**Background**

We are a small firm that builds automation to order, one customer at a time. Several customers want an automated guided vehicle (AGV) with a mounted robot arm. It fetches flat parts from machine tables, carries them and sets them down elsewhere. It works in factories and at trade shows, with people walking past.

**Goals**

- The arm has six axes and carries 3 kg at its wrist, tool included. Single parts weigh up to 1.5 kg.
- It picks and places up to 350 mm beyond the vehicle's side, on tables 800 to 900 mm high.
- The vehicle carries at least six raw and six finished parts, kept apart. Today's are steel plates of 131 x 60 x 6 mm, about 0.4 kg each; heavier ones will follow.
- It reads each part's code and measures the distance to it.
- It travels ahead and sideways at 0.5 m/s and turns on the spot.
- It works four hours on a charge and recharges without an attendant.
- Staff can push a stopped vehicle clear by hand, and a crane can lift it.

**Constraints**

- Largest plan size 1,700 x 950 mm; largest mass 500 kg.
- Dry indoor use on hard floors with steps of up to 5 mm. The floors carry printed position codes.
- Other tools must fit the arm's flange, ISO 9409-1-31.5-4-M5.
- ISO 3691-4 applies to the vehicle and ISO 10218 to the arm.
- We build 30 a year. This is a premium product: reliability comes before price, but tooling must pay back at that number.
- We make the arm as well as the vehicle, so that we can repair both. Drives, controllers and other electronics may be bought.

## Design

**Loads from floor and table**

I estimate 390 kg, so each wheel carries 390 x 9.81 / 4 = 960 N. I take three times that, 2,900 N, as a shock. With the tool in line, the 3 kg load lies about 755 mm from the shoulder: 3 x 9.81 x 0.755 = 22 N m, before the links' own weight.

**Three layout choices**

| Choice | Taken | Rejected |
|---|---|---|
| Travel | Four mecanum wheels, four motors | Two driven wheels and castors cannot move sideways; four steered wheels need eight motors |
| Suspension | Preloaded swing arms | Four rigid wheels leave one unloaded on a 5 mm step, and a mecanum drive needs all four |
| Arm position | 274 mm off the centre line | On the centre line, a 580 mm reach ends 580 - 425 = 155 mm past the side |

The offset arm reaches 429 mm past the side. It also reaches the farthest rack place, 485 mm from its axis.

**Wheels that keep their grip**

Each wheel is 203 mm across, with eight rollers at 45 degrees. A 48 V, 400 W motor drives it through a 50:1 planetary reducer rated at 57 N m. Climbing a 5 mm step takes a lever of 31.5 mm: 1,500 N x 0.0315 = 47 N m. At 53 rpm the vehicle runs at 0.56 m/s.

The swing arm has its axle 150 mm and its spring 280 mm from the pivot. Preload holds it on its lower stop up to 31 N/mm x 19 mm x 280/150 = about 1,100 N. That the body stands firm while the arm works is not shown yet: the fullest wheel's load, with the arm stretched over the side, must be worked out to set the preload. On a 5 mm step, two diagonal wheels each rise 2.5 mm at about 1,500 N, their own weight of 130 N included, which leaves about 410 N on each of the others. Full travel is 150 x sin 2.9° = 7.6 mm.

**Six joints**

The links are 270 mm and, from elbow to wrist, √(302² + 70²) = 310 mm. Strain wave reducers with crossed-roller bearings fit inside them. Needs include estimated link weights.

| Joint | Static need, N m | Reducer rated / peak | Motor x ratio, before losses |
|---|---|---|---|
| Waist | none from gravity | 67 / 157 | 152 |
| Shoulder | 50 | 67 / 157 | 152 |
| Elbow | 22 | 31 / 70 | 48 |
| Roll | 5.5 | 7 / 23 | 16 |
| Bend | 5.5 | 10 / 23 | 16 |
| Turn | 1 | 3.3 / 8.3 | 4.8 |

Shoulder, elbow and bend have a ball bearing opposite the reducer. Its inner ring slides, so that it never fights the reducer's bearing. Belts drive elbow and bend, because a motor in line would stick out of the slim links.

**Holding parts through a stop**

Each rack has three plates on edge at a pitch of 135 mm. Nests 4 mm deep hold eight parts, so raw and finished parts have a rack each. The gripper closes from 76 to 52 mm, which suits the 60 mm plates. On dry rubber, 2 x 70 N x 0.6 = 84 N holds a part of 15 N; stopping the shoulder from 3.6 m/s at the fingertips adds 1.5 x 3.6 / 0.3 = 18 N, and the swing itself 1.5 x 3.6² / 0.81 = 24 N. Oily parts may need other pads, to be tested. A code reader and a rangefinder sit beside it.

**A body that opens from the side**

The frame is welded mostly from 40 x 40 x 3 steel tube; the mass limit leaves no need for aluminium. Flat sheet panels screw on. The battery lies low on a sliding tray, with the electronics on a shelf above. A beam behind each end panel takes bumps to the posts.

**Materials and processes at 30 a year**

| Pieces | Material | Process and what it asks |
|---|---|---|
| Frame | S235 | Sawn or laser cut, welded; critical threads tapped afterwards |
| Panels, cowls, console | DC01 | Laser cut, some folded; bend radius equals thickness |
| Base, turret, upper arm and its plate, elbow, forearm | A356 | Sand cast; draft, even walls, machined seats |
| Wheel plates, hubs, swing arms, wrist, collar | 6061-T6 | Turned or milled; seats reachable by the cutter |
| Deck, rack and tool plates, fingers | 6061-T6 | Cut from plate, then drilled or milled |
| Roller cores / treads | S235 / TPU | Turned / moulded on; grooves key the tread |
| Arm covers, handles | PA12 | Sintered; no mould to pay back |
| Contact strips | EPDM | Extruded; constant section |

Milling the turret from solid loses: its 112 mm hollow runs down into the neck, behind openings of 86 and 78 mm.

**Power, leads and people**

A 48 V, 80 Ah battery holds 3.84 kWh. It feeds the wheel drivers, a 24 V converter and an inverter for the bought arm controller. A push rod lowers two sprung contacts on to a floor plate; 80 Ah at 30 A takes 2.7 h.

The motors' leads run inside the arm. At the bend joint those of the flange motor lie in a flat coil with 560 mm free. Two tool cables run outside.

Two laser scanners at opposite corners cover all sides. While the arm works, their field reaches 814 mm of arm and tool + 640 walking + 1,134 reaching over + 100 scanner error = 2.7 m from its axis. The wheels drive only with the arm folded. For docking, only the field ahead is shortened; travel is then straight, at 0.3 m/s, with a contact strip at each end.

**Building and servicing**

1. Weld and coat the frame.
2. Fit charger and floor reader, the four drive modules on their dowels, then the wheels.
3. Slide in the battery, fit the shelf and lay the cables.
4. Add end cowls, deck and side panels.
5. Build the arm from the base out, plug its leads and close its covers.
6. Add tool and racks, set the joints by their zero marks and calibrate.

To change the battery, take off one side panel, unscrew and draw the plug, and remove the tray's two screws.

**Check against the brief**

| Target | Verdict |
|---|---|
| 3 kg at the wrist, 1.5 kg parts | Static torque met at every joint; that of starts and stops is to be worked out; the tool's 1.5 kg is an estimate to weigh |
| 350 mm past the side, tables 800 to 900 mm | Met on the arm's side of the vehicle: needs 506 of 580 mm. For a table on the other side the vehicle turns round |
| Six raw, six finished | Met for today's outline: eight and eight; others need new nests |
| Read code, measure distance | Both devices are fitted; their working distances are to be specified and tested |
| 0.5 m/s ahead and sideways, turning on the spot | Met by gearing: 0.56 m/s |
| Four hours | To be tested; at an assumed 600 W, 80% of the charge lasts 5 h |
| Unattended charging | Met on the vehicle; the floor plate and its charger are still to be supplied |
| Pushing by hand | Missed with a dead battery, since the brakes stay on; otherwise to be tested |
| Crane lifting | Eyebolts suffice: two of the four alone carry 195 kg each, of 500 kg at 45 degrees; their blocks' welds are to be worked out |
| 1,700 x 950 mm | Met: 1,524 x 850 mm |
| 500 kg | Estimated 390 kg; to be weighed |
| 5 mm steps | Travel and torque suffice ahead; sideways, on the small rollers, to be tested |
| Dry indoor use | Met; the arm is not sealed |
| Printed floor codes | Met: a reader looks down through the bottom plate |
| Tool flange | Met: four M5 on 31.5 mm, 20 mm centring bore |
| Arm of our own make | Met: we make its links; drives and controller are bought |
| ISO 3691-4, ISO 10218 | Missed until the safety changes below are made; then to be tested |
| Cost | Not costed; payback of patterns, tread mould and strip die needs quotes |
| Reliability | Not shown: the life of reducers, belts and flexing leads is to be worked out |

Weak spots; those without a named change are limits of use:

- The mass may grow to 440 kg. The spring preload may then need raising at its nuts.
- A shock at a roller's very end could put 3.0 kN of radial load, and thrust besides, on a bearing rated at 2.6 kN static. The next roller shares the load there; how much must be worked out before release, then tested. If the load stays above the rating, thrust included, a stronger bearing is needed.
- The shoulder's end buffers protect its reducer up to an estimated 120 deg/s, while the joint can run at 250. A broken reducer drops the arm, so the controller needs a safety-rated speed limit here, low enough that its overshoot too stays below 120 deg/s, proved by a run into the buffers; picking gets slower. This change and the three below are not yet in the model that follows, and all four hold up its release. The waist's bare screw heads and the elbow's rubber-sleeved bolts have no impact sum yet; it must show what buffers or speed limits they need.
- Tool and outside cables limit the bend to 100 degrees and the flange to 180, each way.
- The fingertips reach 5 mm below the pads' middle. On a flat table they must stop about 1 mm above it, so the pads then hold only the upper 4.5 mm of a part's 6 mm edge.
- Stop buttons are only on console and pendant. The front end and both long sides each need one too, within reach of whoever is caught there.
- Lifting the brakes of wheels or arm needs battery power, and someone must hold the arm while its own brakes are lifted. Both releases need a small back-up battery, its size still to be worked out. The arm's must also free one joint at a time with that motor's windings shorted, so that the arm sinks slowly; how slowly, and whether one person can still lift it off someone, is to be tested.

design.py (build123d, millimetres) builds the pieces and their assembly, and ends with product, the parts list, where each made piece names the folder of its shop programs. Its other words: bodies: what moves as one, the first standing still; joins: how the copies of a body hold; joints: a tree, each at 0 in the pose drawn; stops: copies that meet at the end of a range; couples: gears, screws, belts and cables; rolls: how it runs on the floor; springs: their two ends; cables: drawn only; order: each copy with the way it comes from, and how far; show: about six seconds of the product at work; along: threaded on before the wire is fixed; yearly: how many are made in a year; spec: the ratings, loads, sizes and flows of such a product; drives: what moves each axis; tools: tool points with their payload. Part 1 of 5:

FILE: design.py
"""Omnidirectional AGV on four mecanum wheels, with a six-axis arm of 3 kg payload, two work racks and a gripper."""
import math
from bisect import bisect
from collections import defaultdict, namedtuple
from contextlib import contextmanager
from functools import cache
from itertools import accumulate

from build123d import *


# ---------------------------------------------------------------- standards
PITCH = {2.5: 0.45, 3: 0.5, 4: 0.7, 5: 0.8, 6: 1, 8: 1.25, 10: 1.5, 12: 1.75, 16: 2}
CLEAR = {2.5: 2.9, 3: 3.4, 4: 4.5, 5: 5.5, 6: 6.6, 8: 9, 10: 11, 12: 13.5, 16: 17.5}
CAP_HEAD = {2.5: 4.5, 3: 5.5, 4: 7, 5: 8.5, 6: 10, 8: 13, 10: 16}  # ISO 4762
CAP_KEY = {2.5: 2, 3: 2.5, 4: 3, 5: 4, 6: 5, 8: 6, 10: 8}
BUTTON_HEAD = {4: (7.6, 2.2, 2.5), 5: (9.5, 2.75, 3), 8: (14, 4.4, 5)}  # ISO 7380: across, high, key
SUNK_HEAD = 2.24  # ISO 10642, times the thread
LEAD_IN = 0.5
EDGE_BREAK = 0.3  # on the cut edges that a hand meets, of pieces too large or heavy to tumble
RIVET_NUTS = {4: (6, 10.5, 4.5), 5: (7, 12.5, 5.5), 6: (9, 14.5, 6.5)}  # reduced head: hole, length, thread at the far end
PILOT_PLAY = 0.02  # off the diameter of every pilot
DOWEL_SLOT = 1.2  # length of a dowel's slot, times its width
MARK_D, MARK_DEPTH = 3, 2  # zero marks
DRAFT = 1.5

# ---------------------------------------------------------------- modelling helpers
CUT = Mode.SUBTRACT
STANDING = (Align.CENTER, Align.CENTER, Align.MIN)
CENTRE = ((0, 0),)
X, Y, Z = Vector(1, 0, 0), Vector(0, 1, 0), Vector(0, 0, 1)
ALONG_X, ALONG_Y = Plane.YZ, Plane.ZX  # points on them are (y, z) and (z, x)


def sin(degrees):
    return math.sin(math.radians(degrees))


def cos(degrees):
    return math.cos(math.radians(degrees))


def ring(pcd, count, start=0, centre=(0, 0)):
    return [(centre[0] + pcd / 2 * cos(start + 360 * k / count), centre[1] + pcd / 2 * sin(start + 360 * k / count)) for k in range(count)]


def grid(dx, dy, centre=(0, 0)):
    return [(centre[0] + sx * dx / 2, centre[1] + sy * dy / 2) for sx in (-1, 1) for sy in (-1, 1)]


def both_sides(points):
    return [(side * x, y) for x, y in points for side in (-1, 1)]


def rounds(d, z0, z1, at=CENTRE, plane=Plane.XY, mode=Mode.ADD):
    """Round bosses between two heights over a plane."""
    with Locations(*[plane.location * Pos(x, y, min(z0, z1)) for x, y in at]):
        Cylinder(d / 2, abs(z1 - z0), align=STANDING, mode=mode)


def cones(d0, d1, z0, z1, at=CENTRE, plane=Plane.XY, mode=Mode.ADD):
    (low, d_low), (high, d_high) = sorted([(z0, d0), (z1, d1)])
    with Locations(*[plane.location * Pos(x, y, low) for x, y in at]):
        Cone(d_low / 2, d_high / 2, high - low, align=STANDING, mode=mode)


def pads(d, z0, z1, at=CENTRE):
    """Cast bosses: d across at z0, drafted toward z1."""
    cones(d, d - 2 * abs(z1 - z0) * math.tan(math.radians(DRAFT)), z0, z1, at)


def holes(d, z0, z1, at=CENTRE, plane=Plane.XY):
    rounds(d, z0, z1, at, plane, CUT)


def seat(d, z0, z1, at=CENTRE, plane=Plane.XY):
    """A fitting bore from its mouth at z0, with a lead-in."""
    holes(d, z0, z1, at, plane)
    cones(d + 2 * LEAD_IN, d, z0, z0 + math.copysign(LEAD_IN, z1 - z0), at, plane, CUT)


def dowel_slot(d, at, toward):
    """As wide as its dowel and longer toward the hole or pilot that locates the piece, so that it only clocks it."""
    with BuildSketch() as outline:
        with Locations(at):
            SlotOverall(DOWEL_SLOT * d, d, rotation=math.degrees(math.atan2(toward[1] - at[1], toward[0] - at[0])))
    return outline.sketch


def break_edges(plate):
    """Both faces of a flat piece, round its outline and the openings cut so far."""
    faces = plate.faces().sort_by(Axis.Z)
    chamfer(faces[0].edges() + faces[-1].edges(), EDGE_BREAK)


def countersunk(thread, z0, z1, at=CENTRE):
    holes(CLEAR[thread], z0, z1, at)
    cones(SUNK_HEAD * thread, CLEAR[thread], z0, z0 + math.copysign((SUNK_HEAD * thread - CLEAR[thread]) / 2, z1 - z0), at, mode=CUT)


def zero_marks(marks):
    """Drilled dots at (point, way out), which line up across a joint at its zero."""
    for at, outward in marks:
        face, tip = Plane(at, z_dir=outward), 0.3 * MARK_D
        holes(MARK_D, tip - MARK_DEPTH, MARK_DEPTH, plane=face)
        cones(0, MARK_D, -MARK_DEPTH, tip - MARK_DEPTH, plane=face, mode=CUT)


def block(x0, x1, y0, y1, z0, z1, mode=Mode.ADD):
    with Locations(((x0 + x1) / 2, (y0 + y1) / 2, (z0 + z1) / 2)):
        Box(abs(x1 - x0), abs(y1 - y0), abs(z1 - z0), mode=mode)


def slab(sketch, z0, z1, plane=Plane.XY, draft=0, mode=Mode.ADD):
    """Extrudes a sketch from z0 to z1 over a plane; with draft it narrows toward z1."""
    face = (plane.offset(z0).location * sketch).faces()
    extrude(face, amount=abs(z1 - z0), dir=plane.z_dir * math.copysign(1, z1 - z0), taper=draft, mode=mode)


def oblong(w, h, r=0, centre=(0, 0)):
    with BuildSketch() as outline:
        with Locations(centre):
            RectangleRounded(w, h, r) if r else Rectangle(w, h)
    return outline.sketch


def polygon(corners):
    """An outline through (x, y) or (x, y, radius)."""
    points = [c[:2] for c in corners]
    turn = sum(a[0] * b[1] - a[1] * b[0] for a, b in zip(points, points[1:] + points[:1]))
    with BuildSketch() as outline:
        Polygon(*(points if turn > 0 else points[::-1]), align=None)
        for x, y, radius in (c for c in corners if len(c) == 3):
            fillet(outline.vertices().sort_by_distance((x, y, 0))[0], radius)
    return outline.sketch


def turned(profile, mode=Mode.ADD):
    """Revolves (radius, z) corners about Z."""
    revolve((Plane.XZ.location * polygon(profile)).faces(), Axis.Z, mode=mode)


def smooth(outline, levels):
    """A crowned solid through outline(inset) at each (inset, z)."""
    return Solid.make_loft([Pos(0, 0, z) * outline(inset).face().outer_wire() for inset, z in levels])


def pillow(outline, half, edge):
    """A casting parted at z = 0: drafted both ways, its edges rounded."""
    with BuildPart() as shape:
        slab(outline, 0, half, draft=DRAFT)
        if edge:
            fillet(shape.faces().sort_by(Axis.Z)[-1].edges(), edge)
        mirror(about=Plane.XY)
    return shape.part


def section(x, y0, y1, half, n):
    """The outline across X at x: y0 to y1 high, half to each side of the parting. n: 2 an ellipse, 6 nearly square."""
    y, high, edges = (y0 + y1) / 2, (y1 - y0) / 2, []
    lean = half * math.tan(math.radians(2 * DRAFT))
    for side in (half, -half):
        turns = [k * math.pi / 400 for k in range(401)]
        rise = [abs(math.sin(t)) ** (2 / n) if 0 < k < 400 else 0 for k, t in enumerate(turns)]
        fine = [Vector(x, y + (high - lean * r) * math.copysign(abs(math.cos(t)) ** (2 / n), math.cos(t)), side * r) for t, r in zip(turns, rise)]
        run = [0, *accumulate((b - a).length for a, b in zip(fine, fine[1:]))]
        spots = [(bisect(run, s := run[-1] * k / 12) - 1, s) for k in range(1, 12)]
        points = [fine[0], *(fine[i] + (fine[i + 1] - fine[i]) * ((s - run[i]) / (run[i + 1] - run[i])) for i, s in spots), fine[-1]]
        ways = [Vector(0, -lean, way * side).normalized() * (run[-1] / 12) for way in (1, -1)]
        edges.append(Edge.make_spline(points, ways, parameters=list(range(13)), scale=False))
    return Wire(edges)


def sculpted(rows, count=22):
    """A smooth solid along X through rows (x, y0, y1, half width, fullness), lofted at even steps that never overshoot them."""
    steps = [math.hypot(b[0] - a[0], max(abs(v - u) for u, v in zip(a[1:4], b[1:4]))) for a, b in zip(rows, rows[1:])]
    rates = [[(v - u) / h for u, v in zip(a, b)] for a, b, h in zip(rows, rows[1:], steps)]
    slopes = [rates[0], *([2 * p * q / (p + q) if p * q > 0 else 0 for p, q in zip(a, b)] for a, b in zip(rates, rates[1:])), rates[-1]]
    wires = []
    for i in range(count):
        s, k = i * sum(steps) / (count - 1), 0
        while k < len(steps) - 1 and s > steps[k]:
            s, k = s - steps[k], k + 1
        t, h = s / steps[k], steps[k]
        wires.append(section(*[(1 + 2 * t) * (1 - t) ** 2 * a + t * (1 - t) ** 2 * h * p + t * t * (3 - 2 * t) * b + t * t * (t - 1) * h * q
                               for a, b, p, q in zip(rows[k], rows[k + 1], slopes[k], slopes[k + 1])]))
    return Solid.make_loft(wires)


Fold = namedtuple("Fold", "line t y0 y1")  # a folded sheet: the middle of its section as (x, z) corners, thickness, and its run along Y


def folded(fold):
    """Adds a folded sheet; the inside radius of every bend is one thickness."""
    with BuildSketch() as profile:
        with BuildLine():
            FilletPolyline(*fold.line, radius=1.5 * fold.t)
        trace(line_width=fold.t)
    slab(profile.sketch, -fold.y0, -fold.y1, Plane.XZ)


def break_folded_edges(sheet, t):
    """Both sides of a folded sheet, along its cut faces: those that are bounded by its thickness."""
    across = [edge for edge in sheet.edges().filter_by(GeomType.LINE) if abs(edge.length - t) < 1e-3]
    cut = [face for face in sheet.faces() if any(edge in across for edge in face.edges())]
    chamfer([edge for face in cut for edge in face.edges() if edge not in across], EDGE_BREAK)


# ================================================================ the arm
# Links above the collar are drawn side on: x forward, y up, z along the joint toward its drive.
SHOULDER_H, UPPER_ARM_L, ELBOW_RISE, FOREARM_L, FLANGE_L = 290, 270, 70, 302, 72
POSE = {"waist": 90, "shoulder": -24, "elbow": 24, "roll": 0, "bend": 90, "turn": 0}

# Servo motors with brake and encoder, and strain wave gear units with crossed roller bearing and seal
# The arm's are built to order: each rotor has the volume that its torque needs and each reducer its catalogue rating; cases and bolt circles are fitted to the links
Servo = namedtuple("Servo", "side pilot pcd screw shaft shaft_l stator brake encoder brake_d encoder_d bore leads grams name")  # leads: diameters of the power and the encoder lead
SERVO_FLANGE_T, SERVO_PILOT_H = 5, 2.5
SERVOS = {
    "Waist": Servo(82, 50, 76, 4, 32, 14, 50, 20, 16, 68, 47, 27, (5, 3.5), 2000, "hollow-shaft flat AC servo motor 82 mm, 200 V, 400 W, 1.27 N m, with 24 V brake and absolute encoder"),
    "Shoulder": Servo(82, 50, 76, 4, 14, 14, 50, 20, 16, 55, 47, 0, (5, 3.5), 1900, "flat AC servo motor 82 mm, 200 V, 400 W, 1.27 N m, with 24 V brake and absolute encoder"),
    "Elbow": Servo(40, 30, 46, 3, 8, 19, 68, 26, 18, 37, 31, 0, (5, 3.5), 800, "AC servo motor 40 mm, 200 V, 150 W, 0.48 N m, with 24 V brake and absolute encoder"),
    "Roll": Servo(40, 30, 46, 3, 17, 13, 50, 22, 16, 37, 34, 14, (4, 3.5), 600, "hollow-shaft AC servo motor 40 mm, 200 V, 100 W, 0.32 N m, with 24 V brake and absolute encoder"),
    "Bend": Servo(40, 30, 46, 3, 8, 16, 50, 22, 16, 37, 31, 0, (4, 3.5), 600, "AC servo motor 40 mm, 200 V, 100 W, 0.32 N m, with 24 V brake and absolute encoder"),
    "Turn": Servo(28, 22, 33, 2.5, 5, 11, 42, 18, 12, 25, 25, 0, (4, 3.5), 230, "AC servo motor 28 mm, 200 V, 30 W, 0.095 N m, with 24 V brake and absolute encoder"),
    "Wheel": Servo(60, 50, 70, 4, 14, 28, 78, 34, 23, 55, 47, 0, (8, 5), 1900, "servo motor 60 mm, 48 V, 400 W, 1.27 N m, 10 A, with 24 V brake and 1024-pulse encoder"),
}
Gear = namedtuple("Gear", "size ratio od flange pcd screws screw body depth out_z out_d out_pcd out_screws out_screw rated peak grams belted kind")
GEARS = {
    "Waist": Gear(25, 120, 110, 9, 98, 8, 4, 86, 26, 20, 72, 54, 8, 5, 67, 157, 1650, False, "hollow"),
    "Shoulder": Gear(25, 120, 110, 9, 98, 8, 4, 86, 26, 20, 72, 54, 8, 5, 67, 157, 1500, False, "standard"),
    "Elbow": Gear(17, 100, 80, 7, 72, 8, 3, 62, 21, 18, 54, 36, 6, 4, 31, 70, 680, True, "high-torque"),
    "Roll": Gear(14, 50, 72, 7, 64, 6, 3, 54, 23, 19, 45, 34, 6, 3, 7, 23, 520, False, "hollow high-torque"),
    "Bend": Gear(17, 50, 80, 5, 72, 8, 3, 62, 5, 14, 45, 26, 6, 3, 10, 23, 420, True, "flat"),
    "Turn": Gear(11, 50, 54, 5, 47, 6, 3, 40, 16, 14, 28, 13, 4, 3, 3.3, 8.3, 190, False, "standard"),
}
OUTPUT_PILOT = 2  # each link is centred on its reducer's output by a recess this deep
OUTPUT_PIN_L = {3: 8, 4: 10, 5: 12}  # and clocked by a pin as thick as the screws, in a hole of half its length in the output
# The links carry diamond pins, pressed in on the bench with their lands across the radius, so that no press loads a reducer's bearing and no pin fights its pilot
# The tool flange is too thin for that: it has a radial slot for a round dowel in the output
PINNED_LINKS = ("Waist", "Shoulder", "Elbow", "Roll", "Bend")
PIN_STEP, PIN_FIT = 1, 0.01  # a diamond pin's head is wider than its shank, so that it is trapped between link and output; the shank's interference and the head's play
PIN_ROOM = 1  # between a diamond pin and the floor of its hole in the output
Bearing = namedtuple("Bearing", "bore od width press grams name")  # press: interference of the outer ring
BEARINGS = {
    "Shoulder": Bearing(90, 115, 13, 0.04, 280, "ball bearing 61818-2RS, 90 x 115 x 13"),
    "Elbow": Bearing(55, 72, 9, 0.03, 83, "ball bearing 61811-2RS, 55 x 72 x 9"),
    "Bend": Bearing(30, 42, 7, 0.02, 26, "ball bearing 61806-2RS, 30 x 42 x 7"),
    "Roller": Bearing(8, 22, 11, 0.01, 20, "double-row angular contact ball bearing 30/8-2RS, 8 x 22 x 11, static rating 2.6 kN"),
}
BEARING_FLOAT = 0.5  # the reducers fix the joints, so the inner ring of each support bearing slides, and stands this far off its shoulder
BELT_PITCH, PULLEY_TEETH = 3, 24  # HTD 3M
PULLEY_D = PULLEY_TEETH * BELT_PITCH / math.pi
BELTS = {"Elbow": (363, 9), "Bend": (264, 6)}  # length and width
BELT_SPAN = {joint: (length - PULLEY_TEETH * BELT_PITCH) / 2 for joint, (length, _) in BELTS.items()}
MOTOR_PLATE, MOTOR_PLATE_T, MOTOR_PLATE_SCREWS, BELT_TRAVEL = 64, 4, 48, 3
EARTH_LUG_T, EARTH_THREAD = 10, 9  # every link has an M4 earth screw of its own on a bare face, in a cast lug or a blind hole


def flange_holes(joint, centre=(0, 0)):
    return ring(GEARS[joint].pcd, GEARS[joint].screws, 180 / GEARS[joint].screws, centre)


def output_holes(joint, centre=(0, 0)):
    return ring(GEARS[joint].out_pcd, GEARS[joint].out_screws, 0, centre)


def output_pin(joint, sense=1):
    """Midway between two screws, or outside them on the smallest output."""
    gear = GEARS[joint]
    return ring(max(gear.out_pcd, 20), 1, sense * 180 / gear.out_screws)


# ---------------------------------------------------------------- base
FOOT, FOOT_T, FOOT_R, FOOT_BLEND = 180, 18, 14, 16
FOOT_BOLTS, FOOT_SEAT = grid(150, 150), 14
FOOT_PINS, FOOT_PIN_DEPTH = [(-60, 75), (-60, -75)], 12  # a hole for the first and a slot for the second
BASE_D, BASE_H, BASE_WALL, BASE_TOP = 172, 160, 7, 14
BOX_BACK, BOX_W, BOX_H = -150, 126, 140
BOX_MOUTH, BOX_MOUTH_Z, BOX_RIM = (90, 96), 70, 12
BOX_SCREWS = grid(104, 104, (0, BOX_MOUTH_Z))
WAIST_STOP_R, WAIST_STOP_RISE = 66, 6  # two screw heads under the collar meet at 166 degrees each way
BASE_EARTH, BASE_EARTH_X = (-36, 30), -128  # as (y, z), behind the connector plate
BASE_MARKS = [((82, 0, BASE_H - 8), X)]


@cache
def base_skin(stock=0):
    """Foot, column and connector box; the box runs on past its rear face, which is machined."""
    with BuildPart() as box:
        slab(oblong(25 - BOX_BACK, BOX_W, 0, ((BOX_BACK - 25) / 2, 0)), 0, BOX_H, draft=DRAFT)
        fillet(box.edges().group_by(Axis.Z)[-1].filter_by(Axis.X), 12)
    top, lean = BASE_H + stock, math.tan(math.radians(DRAFT))
    with BuildPart() as skin:
        turned([(0, 0), (FOOT, 0), (FOOT, FOOT_T), (BASE_D / 2 - FOOT_T * lean, FOOT_T, FOOT_BLEND), (BASE_D / 2 - top * lean, top), (0, top)])
        slab(oblong(FOOT, FOOT, FOOT_R), 0, top, draft=DRAFT, mode=Mode.INTERSECT)
        sides = [face for face in skin.faces() if face.bounding_box().min.Z < 1 < face.bounding_box().max.Z]
        fillet([edge for face in sides for edge in face.edges() if edge.bounding_box().min.Z > FOOT_T - 1], 2)
        add(box.part)
        fillet([edge for edge in skin.edges() if FOOT_T + FOOT_BLEND < (edge @ 0.5).Z < BOX_H + 1 and -BASE_D / 2 < (edge @ 0.5).X < 0], 4)
    return skin.part


@cache
def base_room():
    with BuildPart() as room:
        pads(BASE_D - 2 * BASE_WALL, 0, BASE_H - BASE_TOP)
        fillet(room.edges().sort_by(Axis.Z)[-1], 5)
        slab(oblong(BOX_W - 20, BOX_H - 20, 8, (0, BOX_MOUTH_Z + 2)), BOX_BACK + BOX_RIM, 0, ALONG_X)
        slab(oblong(*BOX_MOUTH, 10, (0, BOX_MOUTH_Z)), BOX_BACK, BOX_BACK + BOX_RIM, ALONG_X)
        slab(oblong(40, 40, 6, (BASE_EARTH[0] - 10, BASE_EARTH[1] - 13)), BASE_EARTH_X, BASE_EARTH_X + EARTH_LUG_T, ALONG_X, mode=CUT)
    return room.part


@cache
def make_arm_base():
    gear = GEARS["Waist"]
    with BuildPart() as base:
        add(base_skin())
        split(bisect_by=ALONG_X.offset(BOX_BACK))
        add(base_room(), mode=CUT)
        seat(gear.body, BASE_H, BASE_H - BASE_TOP)
        holes(gear.screw, BASE_H, BASE_H - BASE_TOP, flange_holes("Waist"))
        holes(10, BASE_H, BASE_H - BASE_TOP, [(-WAIST_STOP_R, 0)])
        holes(CLEAR[10], 0, FOOT_T, FOOT_BOLTS)
        holes(18, FOOT_SEAT, FOOT_T + 2, FOOT_BOLTS)
        holes(6, 0, FOOT_PIN_DEPTH, FOOT_PINS[:1])
        slab(dowel_slot(6, FOOT_PINS[1], FOOT_PINS[0]), 0, FOOT_PIN_DEPTH, mode=CUT)
        holes(4, BOX_BACK, BOX_BACK + BOX_RIM, BOX_SCREWS, ALONG_X)
        holes(4, BASE_EARTH_X, BASE_EARTH_X + EARTH_LUG_T, [BASE_EARTH], ALONG_X)
        zero_marks(BASE_MARKS)
    return base.part


CONNECTOR_PLATE, CONNECTOR_PLATE_T = (118, 122), 6
POWER_SOCKET, SIGNAL_SOCKET = (22, -12), (-28, -12)
POWER_SOCKET_CUT, POWER_SOCKET_SCREWS = (34, 48), [(POWER_SOCKET[0], POWER_SOCKET[1] + dy) for dy in (-30, 30)]
SIGNAL_SOCKET_D = 20
AIR_PORTS = [(y, 42) for y in (-30, -10, 10, 30)]  # blanked by screws: the gripper is electric, and the four air lines are left out
FEEDBACK_BOARD, FEEDBACK_POSTS, FEEDBACK_AT = (76, 32), both_sides([(33.5, 0)]), (0, 26)  # its corners stand 5 inside the cast mouth
FEEDBACK_PLUGS = [(x, 6) for x in range(24, -25, -8)]  # to the signal connector, then to the six encoders
CELL_PLUG, CELL_AT, CELL_CASE, CELL_SCREWS = (4, -10), (-4.5, -18), (16, 30, 16), [(0, -20), (0, 20)]


@cache
def make_connector_plate():
    with BuildPart() as plate:
        slab(oblong(*CONNECTOR_PLATE, 8), 0, CONNECTOR_PLATE_T)
        holes(CLEAR[4], 0, CONNECTOR_PLATE_T, [(y, z - BOX_MOUTH_Z) for y, z in BOX_SCREWS])
        slab(oblong(*POWER_SOCKET_CUT, 3, POWER_SOCKET), 0, CONNECTOR_PLATE_T, mode=CUT)
        holes(4, 0, CONNECTOR_PLATE_T, POWER_SOCKET_SCREWS)
        holes(SIGNAL_SOCKET_D + 0.4, 0, CONNECTOR_PLATE_T, [SIGNAL_SOCKET])
        holes(5, 0, CONNECTOR_PLATE_T, AIR_PORTS)
        holes(3, 0, CONNECTOR_PLATE_T, [(x, y + FEEDBACK_AT[1]) for x, y in FEEDBACK_POSTS] + [(CELL_AT[0] + x, CELL_AT[1] + y) for x, y in CELL_SCREWS])
    return plate.part


# ---------------------------------------------------------------- collar and turret
COLLAR_D, COLLAR_LOW, COLLAR_TOP, COLLAR_EDGE = 204, 162, 196, 10  # a piece of its own, with the turret screwed on it, so that a driver reaches the reducer
COLLAR_HOLLOW, COLLAR_BORE = 166, 25
COLLAR_FLAT, COLLAR_FLAT_Z = 100.5, 172  # a milled land on the rim, against which a gauge is set
COLLAR_MARKS = [((COLLAR_D / 2, 0, COLLAR_LOW + 10), X)]
WAIST_OUT = BASE_H + GEARS["Waist"].out_z
TURRET_R, TURRET_HALF, TURRET_WALL = 64, 56, 8
TURRET_SOLE = COLLAR_TOP - SHOULDER_H
TURRET_NECK_R, TURRET_FLARE_H = 62, 36
TURRET_FOOT_D, TURRET_FOOT_T, TURRET_SCREW_SEAT = 170, 7, 4
TURRET_SCREWS, TURRET_PINS, TURRET_PIN_DEPTH = grid(44, 144), [(30, -56), (-30, 56)], 10  # as (z, x); a hole for the first pin and a slot for the second
COLLAR_SCREWS, COLLAR_PINS = ([(x, -z) for z, x in points] for points in (TURRET_SCREWS, TURRET_PINS))
SHOULDER_SEAT, SHOULDER_WALL, SHOULDER_RECESS = 40, 14, 113
CHEEK = 58  # from the arm's middle to the inner face of each side of the upper arm
SHOULDER_HUB_BORE, TURRET_CABLE_HOLE = 78, 40
TURRET_EARTH, TURRET_EARTH_Z = (34, 0), -52  # in the hub, beside the motor's brake
TURRET_MARKS = [((TURRET_R - 1, 0, TURRET_HALF - 10), X)]


@cache
def make_collar():
    gear, under = GEARS["Waist"], WAIST_OUT - OUTPUT_PILOT
    with BuildPart() as collar:
        turned([(COLLAR_BORE / 2, COLLAR_TOP), (COLLAR_D / 2, COLLAR_TOP, COLLAR_EDGE), (COLLAR_D / 2, COLLAR_LOW, 4), (COLLAR_HOLLOW / 2, COLLAR_LOW),
                (COLLAR_HOLLOW / 2, under), (gear.out_d / 2 + LEAD_IN, under), (gear.out_d / 2, under + LEAD_IN), (gear.out_d / 2, WAIST_OUT), (COLLAR_BORE / 2, WAIST_OUT)])
        holes(CLEAR[5], WAIST_OUT, COLLAR_TOP, output_holes("Waist"))
        holes(9.5, COLLAR_TOP - 6, COLLAR_TOP, output_holes("Waist"))
        holes(6, under, COLLAR_TOP, COLLAR_SCREWS)
        holes(6, COLLAR_TOP - 8, COLLAR_TOP, COLLAR_PINS)
        holes(10, under, COLLAR_TOP, [(WAIST_STOP_R, 0)])
        holes(gear.out_screw, WAIST_OUT, COLLAR_TOP, output_pin("Waist"))
        block(-COLLAR_D / 2, COLLAR_D / 2, -COLLAR_D / 2, -COLLAR_FLAT, COLLAR_FLAT_Z, COLLAR_TOP, CUT)
        zero_marks(COLLAR_MARKS)
    return collar.part


@cache
def turret_skin():
    """A barrel on a round neck that flares into the foot; the foot runs on below the sole, which is machined."""
    rim, neck = (TURRET_FOOT_D / 2, TURRET_SOLE + TURRET_FOOT_T), (TURRET_NECK_R, TURRET_SOLE + TURRET_FLARE_H)
    with BuildPart() as skin:
        with BuildSketch():
            with BuildLine():
                Polyline(neck, (TURRET_NECK_R, 0), (0, 0), (0, TURRET_SOLE - 20), (rim[0], TURRET_SOLE - 20), rim)
                TangentArc(neck, rim, tangent=(0, -1))
            make_face()
        revolve(axis=Axis.Y)
        add(pillow(oblong(TURRET_FOOT_D + 10, 140, 0, (0, TURRET_SOLE + 50)), TURRET_HALF, 0), mode=Mode.INTERSECT)
        with BuildSketch(mode=Mode.PRIVATE) as barrel:
            Circle(TURRET_R)
        add(pillow(barrel.sketch, TURRET_HALF, 4))
    return skin.part


@cache
def turret_room():
    low, high = TURRET_WALL - TURRET_HALF, SHOULDER_SEAT - SHOULDER_WALL
    with BuildPart() as room:
        rounds(2 * (TURRET_NECK_R - TURRET_WALL), TURRET_SOLE + TURRET_WALL, 0, plane=ALONG_Y)
        fillet(room.edges().sort_by(Axis.Y)[0], 4)
        block(-TURRET_R, TURRET_R, TURRET_SOLE, 0, low, high, Mode.INTERSECT)
        rounds(2 * (TURRET_R - TURRET_WALL), low, high)
        rounds(TURRET_CABLE_HOLE, TURRET_SOLE - 3, TURRET_SOLE + TURRET_WALL, plane=ALONG_Y)
        rounds(SHOULDER_HUB_BORE, low, -CHEEK - BEARINGS["Shoulder"].width - 3)
        slab(oblong(16, 18, 4, (TURRET_EARTH[0] + 3, TURRET_EARTH[1] - 2)), TURRET_EARTH_Z, TURRET_EARTH_Z + EARTH_LUG_T, mode=CUT)
    return room.part


def bearing_hub(joint, root):
    """The hub for a support bearing on the cable side, with a shoulder for its inner ring."""
    r, collar, end = (BEARINGS[joint].bore - PILOT_PLAY) / 2, BEARINGS[joint].bore / 2 + 2, -CHEEK - BEARINGS[joint].width
    turned([(0, root), (collar, root), (collar, BEARING_FLOAT - CHEEK), (r, BEARING_FLOAT - CHEEK), (r, end + LEAD_IN), (r - LEAD_IN, end), (0, end)])


@cache
def make_turret():
    gear, top = GEARS["Shoulder"], TURRET_SOLE + TURRET_SCREW_SEAT
    with BuildPart() as turret:
        add(turret_skin())
        split(bisect_by=ALONG_Y.offset(TURRET_SOLE))
        bearing_hub("Shoulder", -TURRET_HALF)
        add(turret_room(), mode=CUT)
        holes(SHOULDER_RECESS, TURRET_HALF, SHOULDER_SEAT)
        seat(gear.body, SHOULDER_SEAT, SHOULDER_SEAT - SHOULDER_WALL)
        holes(gear.screw, SHOULDER_SEAT, SHOULDER_SEAT - SHOULDER_WALL, flange_holes("Shoulder"))
        holes(CLEAR[6], TURRET_SOLE, top, TURRET_SCREWS, ALONG_Y)
        holes(11.5, top, TURRET_SOLE + TURRET_FLARE_H, TURRET_SCREWS, ALONG_Y)
        holes(6, TURRET_SOLE, TURRET_SOLE + TURRET_PIN_DEPTH, TURRET_PINS[:1], ALONG_Y)
        slab(dowel_slot(6, TURRET_PINS[1], TURRET_PINS[0]), TURRET_SOLE, TURRET_SOLE + TURRET_PIN_DEPTH, ALONG_Y, mode=CUT)
        holes(4, TURRET_EARTH_Z, TURRET_EARTH_Z + EARTH_LUG_T, [TURRET_EARTH])
        zero_marks(TURRET_MARKS)
    return turret.part


# ---------------------------------------------------------------- upper arm
SHOULDER_R, ELBOW_R, ARM_TAPER, ARM_BLEND = 66, 45, 2.2, 100
WEB, FLOOR, PAD, RIM, RIM_W = 60, 67, 69, 80, 6  # heights of a side: inner face, floor, machined pads, rim
ARM_COVER_SCREWS = both_sides([(47, 39), (38, 230)])
WELL_PLAY = 0.8  # round the heads of the covers' screws
ARM_COVER = [(1, 0), (1.6, 5), (3.5, 10), (7, 14), (13, 16.8), (21, 18)]  # (inset, height)
ARM_COVER_ROOM = [(3.5, -1), (4.1, 4.5), (5.8, 8.8), (8.8, 12), (14, 14.3), (21, 15.4)]
ELBOW_AT = (0, UPPER_ARM_L)
TUBE_AT = (0, UPPER_ARM_L - BELT_SPAN["Elbow"])
TUBE, TUBE_R, TUBE_BORE = 82, 22, 58
TUBE_SCREWS = grid(52, 52, TUBE_AT)  # the two bearings locate the plate, and these screws clamp it where it lies
ELBOW_SEAT, TUBE_SCREW_SEAT = 52, FLOOR - 2
CABLE_PORT, ARM_EARTH = 44, (-32, TUBE_AT[1])
BACK_STOP_AT, BACK_STOP_H, BACK_STOP_BOSS, BACK_STOP_TOP = (25, 203), 24, 20, 72  # meets the elbow's casting at -111 degrees, and its rubber has given before the hood meets the cross tube
BUFFER_D, BUFFER_H, BUFFER_STUD, BUFFER_STUD_L = 30, 15, 8, 10  # the shoulder's end stops, which meet the turret's flare at 111 degrees each way
BUFFER_AT, BUFFER_SEAT, BUFFER_RECESS = (111, 0), 34, 36  # as (y, z), sunk in the front and the back of the cross tube, with room to bulge
BUFFER_HOLE_END = BUFFER_SEAT - BUFFER_STUD_L - 1  # open to the tube's bore
TOOLING_HOLES = both_sides([(53, 0)])  # the casting is bolted to its fixtures by these
ARM_MARKS = [((SHOULDER_R, 0, FLOOR + 3), X), ((ELBOW_R, UPPER_ARM_L, FLOOR + 3), X)]


def arm_outline(inset=0):
    """A large eye at the shoulder that blends into a taper toward the small eye at the elbow."""
    big, small, blend = SHOULDER_R - inset, ELBOW_R - inset, ARM_BLEND + inset
    angle = ARM_TAPER + math.degrees(math.acos((ELBOW_R + ARM_BLEND + UPPER_ARM_L * sin(ARM_TAPER)) / (SHOULDER_R + ARM_BLEND)))
    a = (big * cos(angle), big * sin(angle))
    b = ((big + blend) * cos(angle) - blend * cos(ARM_TAPER), (big + blend) * sin(angle) - blend * sin(ARM_TAPER))
    c = (small * cos(ARM_TAPER), UPPER_ARM_L + small * sin(ARM_TAPER))
    a2, b2, c2 = [(-x, y) for x, y in (a, b, c)]
    with BuildSketch() as outline:
        with BuildLine():
            ThreePointArc(a2, (0, -big), a)
            RadiusArc(a, b, blend)
            Line(b, c)
            ThreePointArc(c, (0, UPPER_ARM_L + small), c2)
            Line(c2, b2)
            RadiusArc(b2, a2, blend)
        make_face()
    return outline.sketch


@cache
def arm_side(rim=RIM):
    """One side of the upper arm: a shallow tray, parted at its floor."""
    with BuildPart() as hollow:
        slab(arm_outline(RIM_W), RIM + 4, FLOOR, draft=2 * DRAFT)
        cones(14, 12, FLOOR, RIM + 4, ARM_COVER_SCREWS, mode=CUT)
    with BuildPart() as side:
        slab(arm_outline(), FLOOR, WEB, draft=DRAFT)
        fillet(side.faces().sort_by(Axis.Z)[0].edges(), 4)
        slab(arm_outline(), FLOOR, rim, draft=DRAFT)
        add(hollow.part, mode=CUT)
    return side.part


@cache
def upper_arm_casting(stock=0):
    with BuildPart() as arm:
        add(arm_side(RIM + stock))
        slab(oblong(TUBE, TUBE, TUBE_R, TUBE_AT), WEB, -CHEEK - stock, draft=1)
        pads(90, WEB, CHEEK - stock)
        pads(81, WEB, ELBOW_SEAT - stock, [ELBOW_AT])
        pads(70, FLOOR, PAD + stock)
        pads(BACK_STOP_BOSS, WEB, CHEEK - stock, [BACK_STOP_AT])
        pads(BACK_STOP_BOSS, FLOOR, BACK_STOP_TOP, [BACK_STOP_AT])
        slab(oblong(MOTOR_PLATE + 2, MOTOR_PLATE + 6, 8, TUBE_AT), FLOOR, PAD + stock, draft=DRAFT)
    return arm.part


@cache
def make_upper_arm():
    shoulder, elbow = GEARS["Shoulder"], GEARS["Elbow"]
    with BuildPart() as arm:
        add(upper_arm_casting())
        holes(TUBE_BORE, -CHEEK, PAD, [TUBE_AT])
        seat(shoulder.out_d, CHEEK, CHEEK + OUTPUT_PILOT)
        holes(CLEAR[5], CHEEK, PAD, output_holes("Shoulder"))
        holes(shoulder.out_screw, CHEEK, PAD, output_pin("Shoulder"))
        seat(elbow.body, ELBOW_SEAT, FLOOR, [ELBOW_AT])
        holes(elbow.screw, ELBOW_SEAT, ELBOW_SEAT + 10, flange_holes("Elbow", ELBOW_AT))
        holes(4, PAD, PAD - 11, grid(MOTOR_PLATE_SCREWS, MOTOR_PLATE_SCREWS, TUBE_AT))
        holes(4, RIM, RIM - 10, ARM_COVER_SCREWS)
        holes(5, -CHEEK, -CHEEK + 14, TUBE_SCREWS)
        holes(8, CHEEK, BACK_STOP_TOP, [BACK_STOP_AT])
        for side in (-1, 1):
            holes(BUFFER_RECESS, side * TUBE / 2, side * BUFFER_SEAT, [BUFFER_AT], ALONG_X)
            holes(BUFFER_STUD, side * BUFFER_SEAT, side * BUFFER_HOLE_END, [BUFFER_AT], ALONG_X)
        holes(CLEAR[6], WEB, FLOOR, TOOLING_HOLES)
        zero_marks(ARM_MARKS)
    return arm.part


@cache
def arm_plate_casting(stock=0):
    """The cable side of the upper arm, drawn with its tray upward like the drive side."""
    with BuildPart() as plate:
        add(arm_side(RIM + stock))
        pads(BEARINGS["Shoulder"].od + 8, WEB, CHEEK - stock)
        pads(BEARINGS["Elbow"].od + 9, WEB, CHEEK - stock, [ELBOW_AT])
        slab(oblong(TUBE - 4, TUBE - 4, TUBE_R - 2, TUBE_AT), WEB, CHEEK - stock, draft=DRAFT)
        pads(BEARINGS["Shoulder"].od + 12, FLOOR, CHEEK + BEARINGS["Shoulder"].width + 5)
        pads(BEARINGS["Elbow"].od + 14, FLOOR, CHEEK + BEARINGS["Elbow"].width + 5, [ELBOW_AT])
    return plate.part


@cache
def make_upper_arm_plate():
    with BuildPart() as plate:
        add(arm_plate_casting())
        for joint, at in (("Shoulder", (0, 0)), ("Elbow", ELBOW_AT)):
            bearing = BEARINGS[joint]
            seat(bearing.od - bearing.press, CHEEK, CHEEK + bearing.width, [at])
            holes(bearing.od - 8, CHEEK, RIM, [at])
        holes(CABLE_PORT, CHEEK, FLOOR, [TUBE_AT])
        holes(4, CHEEK, FLOOR, [ARM_EARTH])
        holes(CLEAR[5], CHEEK, FLOOR, TUBE_SCREWS)
        holes(9.5, TUBE_SCREW_SEAT, FLOOR, TUBE_SCREWS)
        holes(4, RIM, RIM - 10, ARM_COVER_SCREWS)
    return plate.part


def side_cover(outline, skin, hollow, screws, thread):
    with BuildPart() as room:
        add(smooth(outline, hollow))
        holes(3 * thread, -1, 40, screws)
    with BuildPart() as cover:
        add(smooth(outline, skin))
        add(room.part, mode=CUT)
        holes(CLEAR[thread], 0, 4, screws)
        holes(CAP_HEAD[thread] + WELL_PLAY, 4, 40, screws)
    return cover.part


@cache
def make_upper_arm_cover():
    return side_cover(arm_outline, ARM_COVER, ARM_COVER_ROOM, ARM_COVER_SCREWS, 4)


@cache
def make_motor_plate():
    servo = SERVOS["Elbow"]
    with BuildPart() as plate:
        with BuildSketch():
            RectangleRounded(MOTOR_PLATE, MOTOR_PLATE, 6)
            with GridLocations(MOTOR_PLATE_SCREWS, MOTOR_PLATE_SCREWS, 2, 2):
                SlotCenterToCenter(BELT_TRAVEL, CLEAR[4], mode=CUT)
        extrude(amount=MOTOR_PLATE_T)
        holes(servo.pilot + 0.2, 0, MOTOR_PLATE_T)
        holes(servo.screw, 0, MOTOR_PLATE_T, ring(servo.pcd, 4, 45))
    return plate.part


# ---------------------------------------------------------------- elbow housing
ROLL_FACE = 160  # from the elbow axis to the forearm's rear face
NECK_END = ROLL_FACE - 2
HEAD_ROWS = [(-87, 48, 88, 26, 3), (-84, 30, 100, 40, 3.5), (-74, 12, 110, 49, 4), (-52, -14, 116, 52, 4.5), (-20, -22, 121, 53, 5), (24, -10, 126, 53, 5),
             (62, 12, 128, 53, 5), (100, 17, 128, 52, 4.5), (120, 20, 119, 49, 3), (140, 23, 116, 47, 2.2), (NECK_END + 3, 24, 116, 46, 2)]
HEAD_ROOM_ROWS = [(-80, 50, 86, 22, 3), (-77, 34, 95, 35, 3.5), (-68, 17, 103, 43, 4), (-47, -8, 109, 46, 4.5), (-20, -15, 114, 47, 5), (24, -3, 119, 47, 5),
                  (62, 19, 121, 47, 5), (98, 24, 120, 46, 4.5), (116, 26, 113, 43, 3), (130, 29, 110, 41, 2.5)]
HOOD_ROOM_ROWS = [(-84, 49, 87, 24, 3), (-81, 32, 98, 38, 3.5), (-72, 14, 107, 46, 4), (-50, -11, 113, 49, 4.5), (-20, -19, 118, 50, 5), (24, -7, 123, 50, 5),
                  (62, 15, 125, 50, 5), (100, 20, 125, 49, 4.5), (120, 23, 116, 46, 3)]
SEAM_FROM, SEAM_ANGLE, SEAM_GAP = (-70, 23), 27, 1
BARREL_R, BARREL_HALF, BARREL_ROOM = 48, 56, 41
ELBOW_RECESS, ELBOW_WALL, ELBOW_HUB_BORE = 84, 8, 47
ELBOW_OUT = ELBOW_SEAT - GEARS["Elbow"].out_z
ROLL_SEAT = ROLL_FACE + OUTPUT_PILOT - GEARS["Roll"].out_z
ROLL_WALL, ROLL_RECESS = 14, 76
HOOD_POSTS = [(-47, 30), (62, 84)]  # (x, height of the seat)
HOOD_POST_Z = 36
ELBOW_EARTH = (30, 66, -HOOD_POST_Z)  # on a ledge under the hood
ELBOW_PAD_AT, ELBOW_PAD_D, ELBOW_PAD_H, ELBOW_PAD_THREAD = (51, 39), 14, 12, 10
SADDLE_X, SADDLE_SEAT, SADDLE_H = 136, 115, 19  # holds the tool cables over the neck
ELBOW_MARKS = [((BARREL_R, 0, BARREL_HALF - 6), X), ((NECK_END - 4, 112, 0), Y)]


def above_seam(lift=0):
    """All that lies over the hood's sloping seam."""
    with BuildPart() as region:
        line = [(x, SEAM_FROM[1] + lift + (x - SEAM_FROM[0]) * sin(SEAM_ANGLE) / cos(SEAM_ANGLE)) for x in (-110, 106 - lift)]
        slab(polygon([*line, (110 - lift, 145), (-110, 145)]), -70, 70)
    return region.part


@cache
def elbow_skin():
    with BuildPart() as barrel:
        pads(2 * BARREL_R + 2, 0, BARREL_HALF)
        fillet(barrel.edges().sort_by(Axis.Z)[-1], 2)
        mirror(about=Plane.XY)
    with BuildPart() as skin:
        add(sculpted(HEAD_ROWS))
        add(barrel.part)
        pads(ELBOW_PAD_D + 2, 45, BARREL_HALF, [ELBOW_PAD_AT])
    return skin.part


@cache
def elbow_room():
    inner = ELBOW_OUT - ELBOW_WALL
    with BuildPart() as room:
        add(sculpted(HEAD_ROOM_ROWS))
        split(bisect_by=ALONG_X.offset(ROLL_SEAT - ROLL_WALL), keep=Keep.BOTTOM)
        rounds(2 * BARREL_ROOM, -48, inner)
        holes(2 * BARREL_R + 2, inner, BARREL_HALF)
        holes(ELBOW_PAD_D + 2, 37, BARREL_HALF, [ELBOW_PAD_AT])
        for x, top in HOOD_POSTS:
            for side in (-1, 1):
                block(x - 6, x + 6, top - 12, top, side * (HOOD_POST_Z - 6), side * BARREL_HALF, CUT)
        x, top, z = ELBOW_EARTH
        block(x - 10, x + 6, top - EARTH_LUG_T, top, z + 6, -BARREL_HALF, CUT)
        rounds(ELBOW_HUB_BORE, -48, -CHEEK - BEARINGS["Elbow"].width - 3)
    return room.part


@cache
def make_elbow_housing():
    elbow, roll, axis = GEARS["Elbow"], GEARS["Roll"], (ELBOW_RISE, 0)
    with BuildPart() as housing:
        add(elbow_skin())
        add(above_seam(), mode=CUT)
        split(bisect_by=ALONG_X.offset(NECK_END), keep=Keep.BOTTOM)
        bearing_hub("Elbow", -BARREL_HALF)
        add(elbow_room(), mode=CUT)
        holes(ELBOW_RECESS, BARREL_HALF, ELBOW_OUT + OUTPUT_PILOT)
        seat(elbow.out_d, ELBOW_OUT + OUTPUT_PILOT, ELBOW_OUT)
        holes(CLEAR[4], ELBOW_OUT, ELBOW_OUT - ELBOW_WALL, output_holes("Elbow"))
        holes(elbow.out_screw, ELBOW_OUT, ELBOW_OUT - ELBOW_WALL, output_pin("Elbow"))
        holes(ROLL_RECESS, NECK_END, ROLL_SEAT, [axis], ALONG_X)
        seat(roll.body, ROLL_SEAT, ROLL_SEAT - ROLL_WALL, [axis], ALONG_X)
        holes(roll.screw, ROLL_SEAT, ROLL_SEAT - 10, flange_holes("Roll", axis), ALONG_X)
        holes(8, BARREL_HALF, BARREL_HALF - ELBOW_PAD_THREAD - 4, [ELBOW_PAD_AT])
        holes(10, SADDLE_SEAT, SADDLE_SEAT + 5, [(0, SADDLE_X)], ALONG_Y)
        holes(4, SADDLE_SEAT, SADDLE_SEAT - 9, [(0, SADDLE_X)], ALONG_Y)
        for x, top in HOOD_POSTS:
            holes(4, top, top - 12, both_sides([(HOOD_POST_Z, x)]), ALONG_Y)
        x, top, z = ELBOW_EARTH
        holes(4, top, top - EARTH_LUG_T, [(z, x)], ALONG_Y)
        zero_marks(ELBOW_MARKS)
    return housing.part


@cache
def make_elbow_hood():
    with BuildPart() as room:
        add(sculpted(HOOD_ROOM_ROWS))
        split(bisect_by=ALONG_X.offset(103), keep=Keep.BOTTOM)
        for x, top in HOOD_POSTS:
            holes(11.5, top, 140, both_sides([(HOOD_POST_Z, x)]), ALONG_Y)
    with BuildPart() as hood:
        add(sculpted(HEAD_ROWS))
        add(room.part, mode=CUT)
        add(above_seam(SEAM_GAP), mode=Mode.INTERSECT)
        for x, top in HOOD_POSTS:
            posts = both_sides([(HOOD_POST_Z, x)])
            rounds(11, top, top + 14, posts, ALONG_Y)
            holes(CLEAR[4], top, top + 4, posts, ALONG_Y)
            holes(7.8, top + 4, 140, posts, ALONG_Y)
    return hood.part


# ---------------------------------------------------------------- forearm, drawn about the wrist's centre
FOREARM_REAR = ROLL_FACE - FOREARM_L
FOREARM_H, NOSE_R, FOREARM_HALF = 92, 45, 40
FORK_HALF, FORK_ROOT = 30, -66
FOREARM_ROOM = (-133, -73, 76, 64)  # x from, x to, height, width
BEND_MOTOR_AT = (-BELT_SPAN["Bend"], 0)
MOTOR_WINDOW, CABLE_WINDOW, CABLE_WINDOW_AT = (45, 44), (52, 56), (-102, 0)
BEND_SEAT, BEND_RECESS = 35, 81
SLEEVE_D, SLEEVE_FLANGE, SLEEVE_BORE, SLEEVE_CHAMFER = 44, 60, 24, 1.5
SLEEVE_SCREWS = ring(52, 4, 45)
FOREARM_COVER_SCREWS = [(-134, 0), (-46, 33), (-46, -33)]
FOREARM_COVER = [(1.5, 0), (1.9, 6), (3.2, 12), (5.8, 16.5), (10, 19.4), (15, 20.5)]
FOREARM_COVER_ROOM = [(4, -1), (4.4, 5.5), (5.6, 11), (7.8, 14.8), (11.2, 17.2), (15, 18.2)]
FOREARM_EARTH, FOREARM_TIE = (-69.5, 29), (-69.5, -29)  # under the cover on the cable side
DRIVER_PORT = 42  # in the fork's root, for the key that tightens the roll screws
FOREARM_MARKS = [((FOREARM_REAR + 14, FOREARM_H / 2, 0), Y), ((0, NOSE_R - 1, 5 - FOREARM_HALF), Y)]


def forearm_outline(inset=0, rear=FOREARM_REAR):
    r, high, x = NOSE_R - inset, FOREARM_H / 2 - inset, rear + inset
    lean = math.degrees(math.atan((FOREARM_H / 2 - NOSE_R) / -FOREARM_REAR))
    tip = (r * sin(lean), r * cos(lean))
    high = tip[1] + (tip[0] - x) * sin(lean) / cos(lean)
    with BuildSketch() as outline:
        with BuildLine():
            Polyline(tip, (x, high), (x, -high), (tip[0], -tip[1]))
            ThreePointArc((tip[0], -tip[1]), (r, 0), tip)
        make_face()
        fillet(outline.vertices().group_by(Axis.X)[0], max(12 - inset, 3))
    return outline.sketch


@cache
def forearm_room(reach=FOREARM_HALF):
    x0, x1, high, wide = FOREARM_ROOM
    with BuildPart() as room:
        slab(oblong(x1 - x0, high, 6, ((x0 + x1) / 2, 0)), -wide / 2, wide / 2)
        fillet(room.edges().group_by(Axis.Z)[0] + room.edges().group_by(Axis.Z)[-1], 2)
        slab(oblong(*MOTOR_WINDOW, 8, BEND_MOTOR_AT), wide / 2, reach)
        slab(oblong(*CABLE_WINDOW, 8, CABLE_WINDOW_AT), -wide / 2, -reach)
        rounds(DRIVER_PORT, x1, FORK_ROOT, plane=ALONG_X)
        block(FORK_ROOT, NOSE_R + 20, -FOREARM_H / 2 - 15, FOREARM_H / 2 + 15, -FORK_HALF, FORK_HALF)
    return room.part

@cache
def make_forearm():
    roll, bend = GEARS["Roll"], GEARS["Bend"]
    with BuildPart() as forearm:
        add(pillow(forearm_outline(rear=FOREARM_REAR - 3), FOREARM_HALF, 0))
        split(bisect_by=ALONG_X.offset(FOREARM_REAR))
        add(forearm_room(), mode=CUT)
        seat(roll.out_d, FOREARM_REAR, FOREARM_REAR + OUTPUT_PILOT, plane=ALONG_X)
        holes(24, FOREARM_REAR, FOREARM_ROOM[0], plane=ALONG_X)
        holes(CLEAR[3], FOREARM_REAR, FOREARM_ROOM[0], output_holes("Roll"), ALONG_X)
        holes(roll.out_screw, FOREARM_REAR, FOREARM_ROOM[0], output_pin("Roll"), ALONG_X)
        holes(BEND_RECESS, FOREARM_HALF, BEND_SEAT)
        seat(bend.body, BEND_SEAT, FORK_HALF)
        holes(bend.screw, BEND_SEAT, FORK_HALF, flange_holes("Bend"))
        holes(4, FOREARM_HALF, FOREARM_HALF - 11, grid(MOTOR_PLATE_SCREWS, MOTOR_PLATE_SCREWS, BEND_MOTOR_AT))
        seat(SLEEVE_D, -FOREARM_HALF, -FORK_HALF)
        holes(3, -FOREARM_HALF, -FORK_HALF, SLEEVE_SCREWS)
        for side in (-1, 1):
            holes(3, side * FOREARM_HALF, side * (FOREARM_HALF - 8), FOREARM_COVER_SCREWS)
        holes(4, -FOREARM_HALF, EARTH_THREAD - FOREARM_HALF, [FOREARM_EARTH])
        holes(3, -FOREARM_HALF, 8 - FOREARM_HALF, [FOREARM_TIE])
        zero_marks(FOREARM_MARKS)
    return forearm.part


@cache
def make_forearm_cover():
    return side_cover(forearm_outline, FOREARM_COVER, FOREARM_COVER_ROOM, FOREARM_COVER_SCREWS, 3)


# ---------------------------------------------------------------- wrist
WRIST_HALF, WRIST_H, WRIST_REAR, WRIST_BORE = 28, 64, -28, 38.5
WRIST_NECK = 26
FLANGE_D, FLANGE_T, FLANGE_PCD, FLANGE_BORE, FLANGE_BORE_DEPTH = 40, 12, 31.5, 20, 6  # ISO 9409-1-31.5-4-M5
FLANGE_SCREWS, FLANGE_THREAD, FLANGE_PIN, FLANGE_PIN_DEPTH = ring(FLANGE_PCD, 4, 45), 10, [(FLANGE_PCD / 2, 0)], 6
TURN_SEAT = FLANGE_L - FLANGE_T - GEARS["Turn"].out_z
BEND_OUT = BEND_SEAT + GEARS["Bend"].flange - GEARS["Bend"].out_z
WRIST_PIN_DEPTH, FLANGE_SLOT_DEPTH = 6, 4.5  # for the pins that clock them on their reducers
WRIST_MARKS = [((0, WRIST_H / 2, 12 - WRIST_HALF), Y), ((TURN_SEAT - 8, GEARS["Turn"].od / 2, 0), Y)]
FLANGE_MARKS = [((FLANGE_D / 2, 0, 2 - FLANGE_T), X)]
CAP_SCREWS = [(25, 0), (-25, 0)]
CAP_NOTCH = 12  # above this height the screws' wells are open to the side, where their wall would run out to nothing
WRIST_EARTH = (-21, -17)  # as (y, z), under the cap
CAP = [(0.8, 0), (1.8, 10), (3.5, 20), (6, 27), (9.5, 31), (14, 32.5)]
CAP_ROOM = [(3.3, -1), (4.3, 10), (6, 19.5), (8.2, 25.5), (11, 28.8), (14, 30)]


@cache
def make_wrist():
    bend, turn, bearing = GEARS["Bend"], GEARS["Turn"], BEARINGS["Bend"]
    with BuildPart() as wrist:
        slab(oblong(WRIST_H, 2 * WRIST_HALF, 7), WRIST_REAR, WRIST_NECK, ALONG_X)
        rounds(turn.od, WRIST_NECK, TURN_SEAT, plane=ALONG_X)
        holes(WRIST_BORE, TURN_SEAT, WRIST_REAR, plane=ALONG_X)
        seat(turn.body, TURN_SEAT, TURN_SEAT - turn.depth - 1, plane=ALONG_X)
        holes(turn.screw, TURN_SEAT, TURN_SEAT - 9, flange_holes("Turn"), ALONG_X)
        holes(3, WRIST_REAR, WRIST_REAR + 8, CAP_SCREWS, ALONG_X)
        holes(4, WRIST_REAR, WRIST_REAR + EARTH_THREAD, [WRIST_EARTH], ALONG_X)
        seat(bend.out_d, WRIST_HALF, BEND_OUT)
        seat(bearing.od - bearing.press, -WRIST_HALF, bearing.width - WRIST_HALF)
        holes(bearing.od - 4, -WRIST_HALF, 0)
        holes(CLEAR[3], BEND_OUT, 0, output_holes("Bend"))
        holes(6.5, BEND_OUT - 5, 0, output_holes("Bend"))
        holes(bend.out_screw, BEND_OUT, BEND_OUT - WRIST_PIN_DEPTH, output_pin("Bend"))
        zero_marks(WRIST_MARKS)
    return wrist.part


def cap_outline(inset=0):
    return oblong(WRIST_H - 2 * inset, 2 * WRIST_HALF - 2 * inset, 7)


@cache
def make_wrist_cap():
    well = CAP_HEAD[3] + WELL_PLAY
    with BuildPart() as cap:
        add(side_cover(cap_outline, CAP, CAP_ROOM, CAP_SCREWS, 3))
        for x, y in CAP_SCREWS:
            block(x, math.copysign(WRIST_H / 2, x), y - well / 2, y + well / 2, CAP_NOTCH, CAP[-1][1], CUT)
    return cap.part


@cache
def make_wrist_sleeve():
    bearing, r = BEARINGS["Bend"], SLEEVE_BORE / 2
    spigot = (bearing.bore - PILOT_PLAY) / 2
    shoulder, end = WRIST_HALF - FOREARM_HALF + BEARING_FLOAT, WRIST_HALF - FOREARM_HALF - bearing.width
    with BuildPart() as sleeve:
        turned([(r, 4 - SLEEVE_CHAMFER), (r + SLEEVE_CHAMFER, 4), (SLEEVE_FLANGE / 2, 4), (SLEEVE_FLANGE / 2, 0), (SLEEVE_D / 2 - 0.02, 0), (SLEEVE_D / 2 - 0.02, shoulder + 2 + LEAD_IN), (SLEEVE_D / 2 - 0.02 - LEAD_IN, shoulder + 2),
                (bearing.bore / 2 + 1.5, shoulder + 2), (bearing.bore / 2 + 1.5, shoulder), (spigot, shoulder), (spigot, end + LEAD_IN), (spigot - LEAD_IN, end),
                (r + SLEEVE_CHAMFER, end), (r, end + SLEEVE_CHAMFER)])
        countersunk(3, 4, 0, SLEEVE_SCREWS)
    return sleeve.part


@cache
def make_tool_flange():
    gear, r = GEARS["Turn"], FLANGE_D / 2
    with BuildPart() as flange:
        turned([(0, -FLANGE_BORE_DEPTH), (FLANGE_BORE / 2, -FLANGE_BORE_DEPTH), (FLANGE_BORE / 2, -LEAD_IN), (FLANGE_BORE / 2 + LEAD_IN, 0), (r - LEAD_IN, 0), (r, -LEAD_IN),
                (r, -FLANGE_T - OUTPUT_PILOT), (gear.out_d / 2 + LEAD_IN, -FLANGE_T - OUTPUT_PILOT), (gear.out_d / 2, -FLANGE_T - OUTPUT_PILOT + LEAD_IN), (gear.out_d / 2, -FLANGE_T), (0, -FLANGE_T)])
        holes(CLEAR[3], -FLANGE_BORE_DEPTH, -FLANGE_T, output_holes("Turn"))
        holes(5, 0, -FLANGE_THREAD, FLANGE_SCREWS)
        holes(5, 0, -FLANGE_PIN_DEPTH, FLANGE_PIN)
        slab(dowel_slot(gear.out_screw, *output_pin("Turn"), *CENTRE), -FLANGE_T, FLANGE_SLOT_DEPTH - FLANGE_T, mode=CUT)
        zero_marks(FLANGE_MARKS)
    return flange.part


# ---------------------------------------------------------------- tool, drawn under the flange's face with z up
TOOL_PLATE = [(45, 62, 8), (-68, 62, 12), (-68, -58, 8), (-40, -82, 8), (22, -82, 8), (45, -59, 8)]  # all within 91 of the axis, so that it clears the forearm up to 104 degrees of bend
TOOL_PLATE_T = 10
TOOL_POCKETS, TOOL_POCKET_DEPTH = [(44, 84, (-42, 0)), (22, 76, (30, -16))], 7  # they lighten the plate from below
GRIPPER_AT, GRIPPER, GRIPPER_GUIDE, GRIPPER_EARS = (-36, 0), (60, 84, 69), 24, 112
GRIPPER_SCREWS = grid(40, 100, GRIPPER_AT)
JAW, JAW_AT, JAW_TRAVEL = (50, 14, 22), 33, 12
FINGER, FINGER_T = (82, 52), 6
FINGER_SCREWS = both_sides([(15, 44)])
FINGER_PAD = (74, 9, 2)  # 2 x 70 N on rubber hold 84 N, over five times the weight of a 1.5 kg part
READER_AT, READER = (-16, -73), (84, 32, 96)
READER_THREADS, READER_SEAT = both_sides([(20, 0)]), 4.5  # it is screwed on from above
READER_SCREWS = [(READER_AT[0] + x, READER_AT[1] + y) for x, y in READER_THREADS]
RANGEFINDER_AT, RANGEFINDER = (22, 38), (42, 22, 62)
RANGEFINDER_SCREWS = [(RANGEFINDER_AT[0] + dx, RANGEFINDER_AT[1] + 17) for dx in (-14, 14)]


@cache
def make_tool_plate():
    with BuildPart() as plate:
        slab(polygon(TOOL_PLATE), -TOOL_PLATE_T, 0)
        turned([(0, 0), (FLANGE_BORE / 2 - 0.02, 0), (FLANGE_BORE / 2 - 0.02, 2), (FLANGE_BORE / 2 - 0.02 - LEAD_IN, 2 + LEAD_IN), (0, 2 + LEAD_IN)])
        holes(CLEAR[5], -TOOL_PLATE_T, 0, FLANGE_SCREWS)
        holes(9.5, -TOOL_PLATE_T, -TOOL_PLATE_T + 5.5, FLANGE_SCREWS)
        holes(5, -TOOL_PLATE_T, 0, [(-x, y) for x, y in FLANGE_PIN])
        holes(4, -TOOL_PLATE_T, 0, GRIPPER_SCREWS + RANGEFINDER_SCREWS)
        holes(CLEAR[4], -TOOL_PLATE_T, 0, READER_SCREWS)
        holes(8, -READER_SEAT, 0, READER_SCREWS)
        for w, h, at in TOOL_POCKETS:
            slab(oblong(w, h, 6, at), -TOOL_PLATE_T, TOOL_POCKET_DEPTH - TOOL_PLATE_T, mode=CUT)
    return plate.part


@cache
def make_finger():
    w, h = FINGER[0] / 2, FINGER[1]
    with BuildPart() as finger:
        slab(polygon([(-w, 0, 4), (w, 0, 4), (w, 37, 4), (JAW[0] / 2, 37, 2), (JAW[0] / 2, h, 2), (-JAW[0] / 2, h, 2), (-JAW[0] / 2, 37, 2), (-w, 37, 4)]), 0, FINGER_T)
        holes(CLEAR[4], 0, FINGER_T, FINGER_SCREWS)
        holes(7, 0, FINGER_T, [(-32, 14), (-16, 14), (32, 14)])
    return finger.part


@cache
def make_finger_pad():
    with BuildPart() as pad:
        slab(oblong(*FINGER_PAD[:2], 2), 0, FINGER_PAD[2])
    return pad.part


# ================================================================ the vehicle
END_X, CORNER_Y, SIDE_Y = 700, 425, 375  # half length; half widths over the corners and over the sides
DECK_Z, DECK_T, SKIRT_Z, SKIN_T = 765, 5, 35, 2
CORNER_X, SEAM_X, SEAM_LOW = 622, 535, 230
SLANT_X = CORNER_X - (CORNER_Y - SIDE_Y)
WHEEL_D, WHEEL_X, WHEEL_Y = 203, 415, 321
AXLE_Z = WHEEL_D / 2
CORNERS = [(1, 1), (1, -1), (-1, 1), (-1, -1)]

# ---------------------------------------------------------------- welded frame
FRAME_TUBE, FRAME_WALL, FRAME_R = 40, 3, 4
RAIL_Y, POST_X = SIDE_Y - SKIN_T - FRAME_TUBE / 2, SEAM_X + FRAME_TUBE / 2
PAN_Z, PAN_T = 65, 6
LOW_Z, MID_Z, TOP_Z = PAN_Z + FRAME_TUBE / 2, 267, DECK_Z - DECK_T - FRAME_TUBE / 2
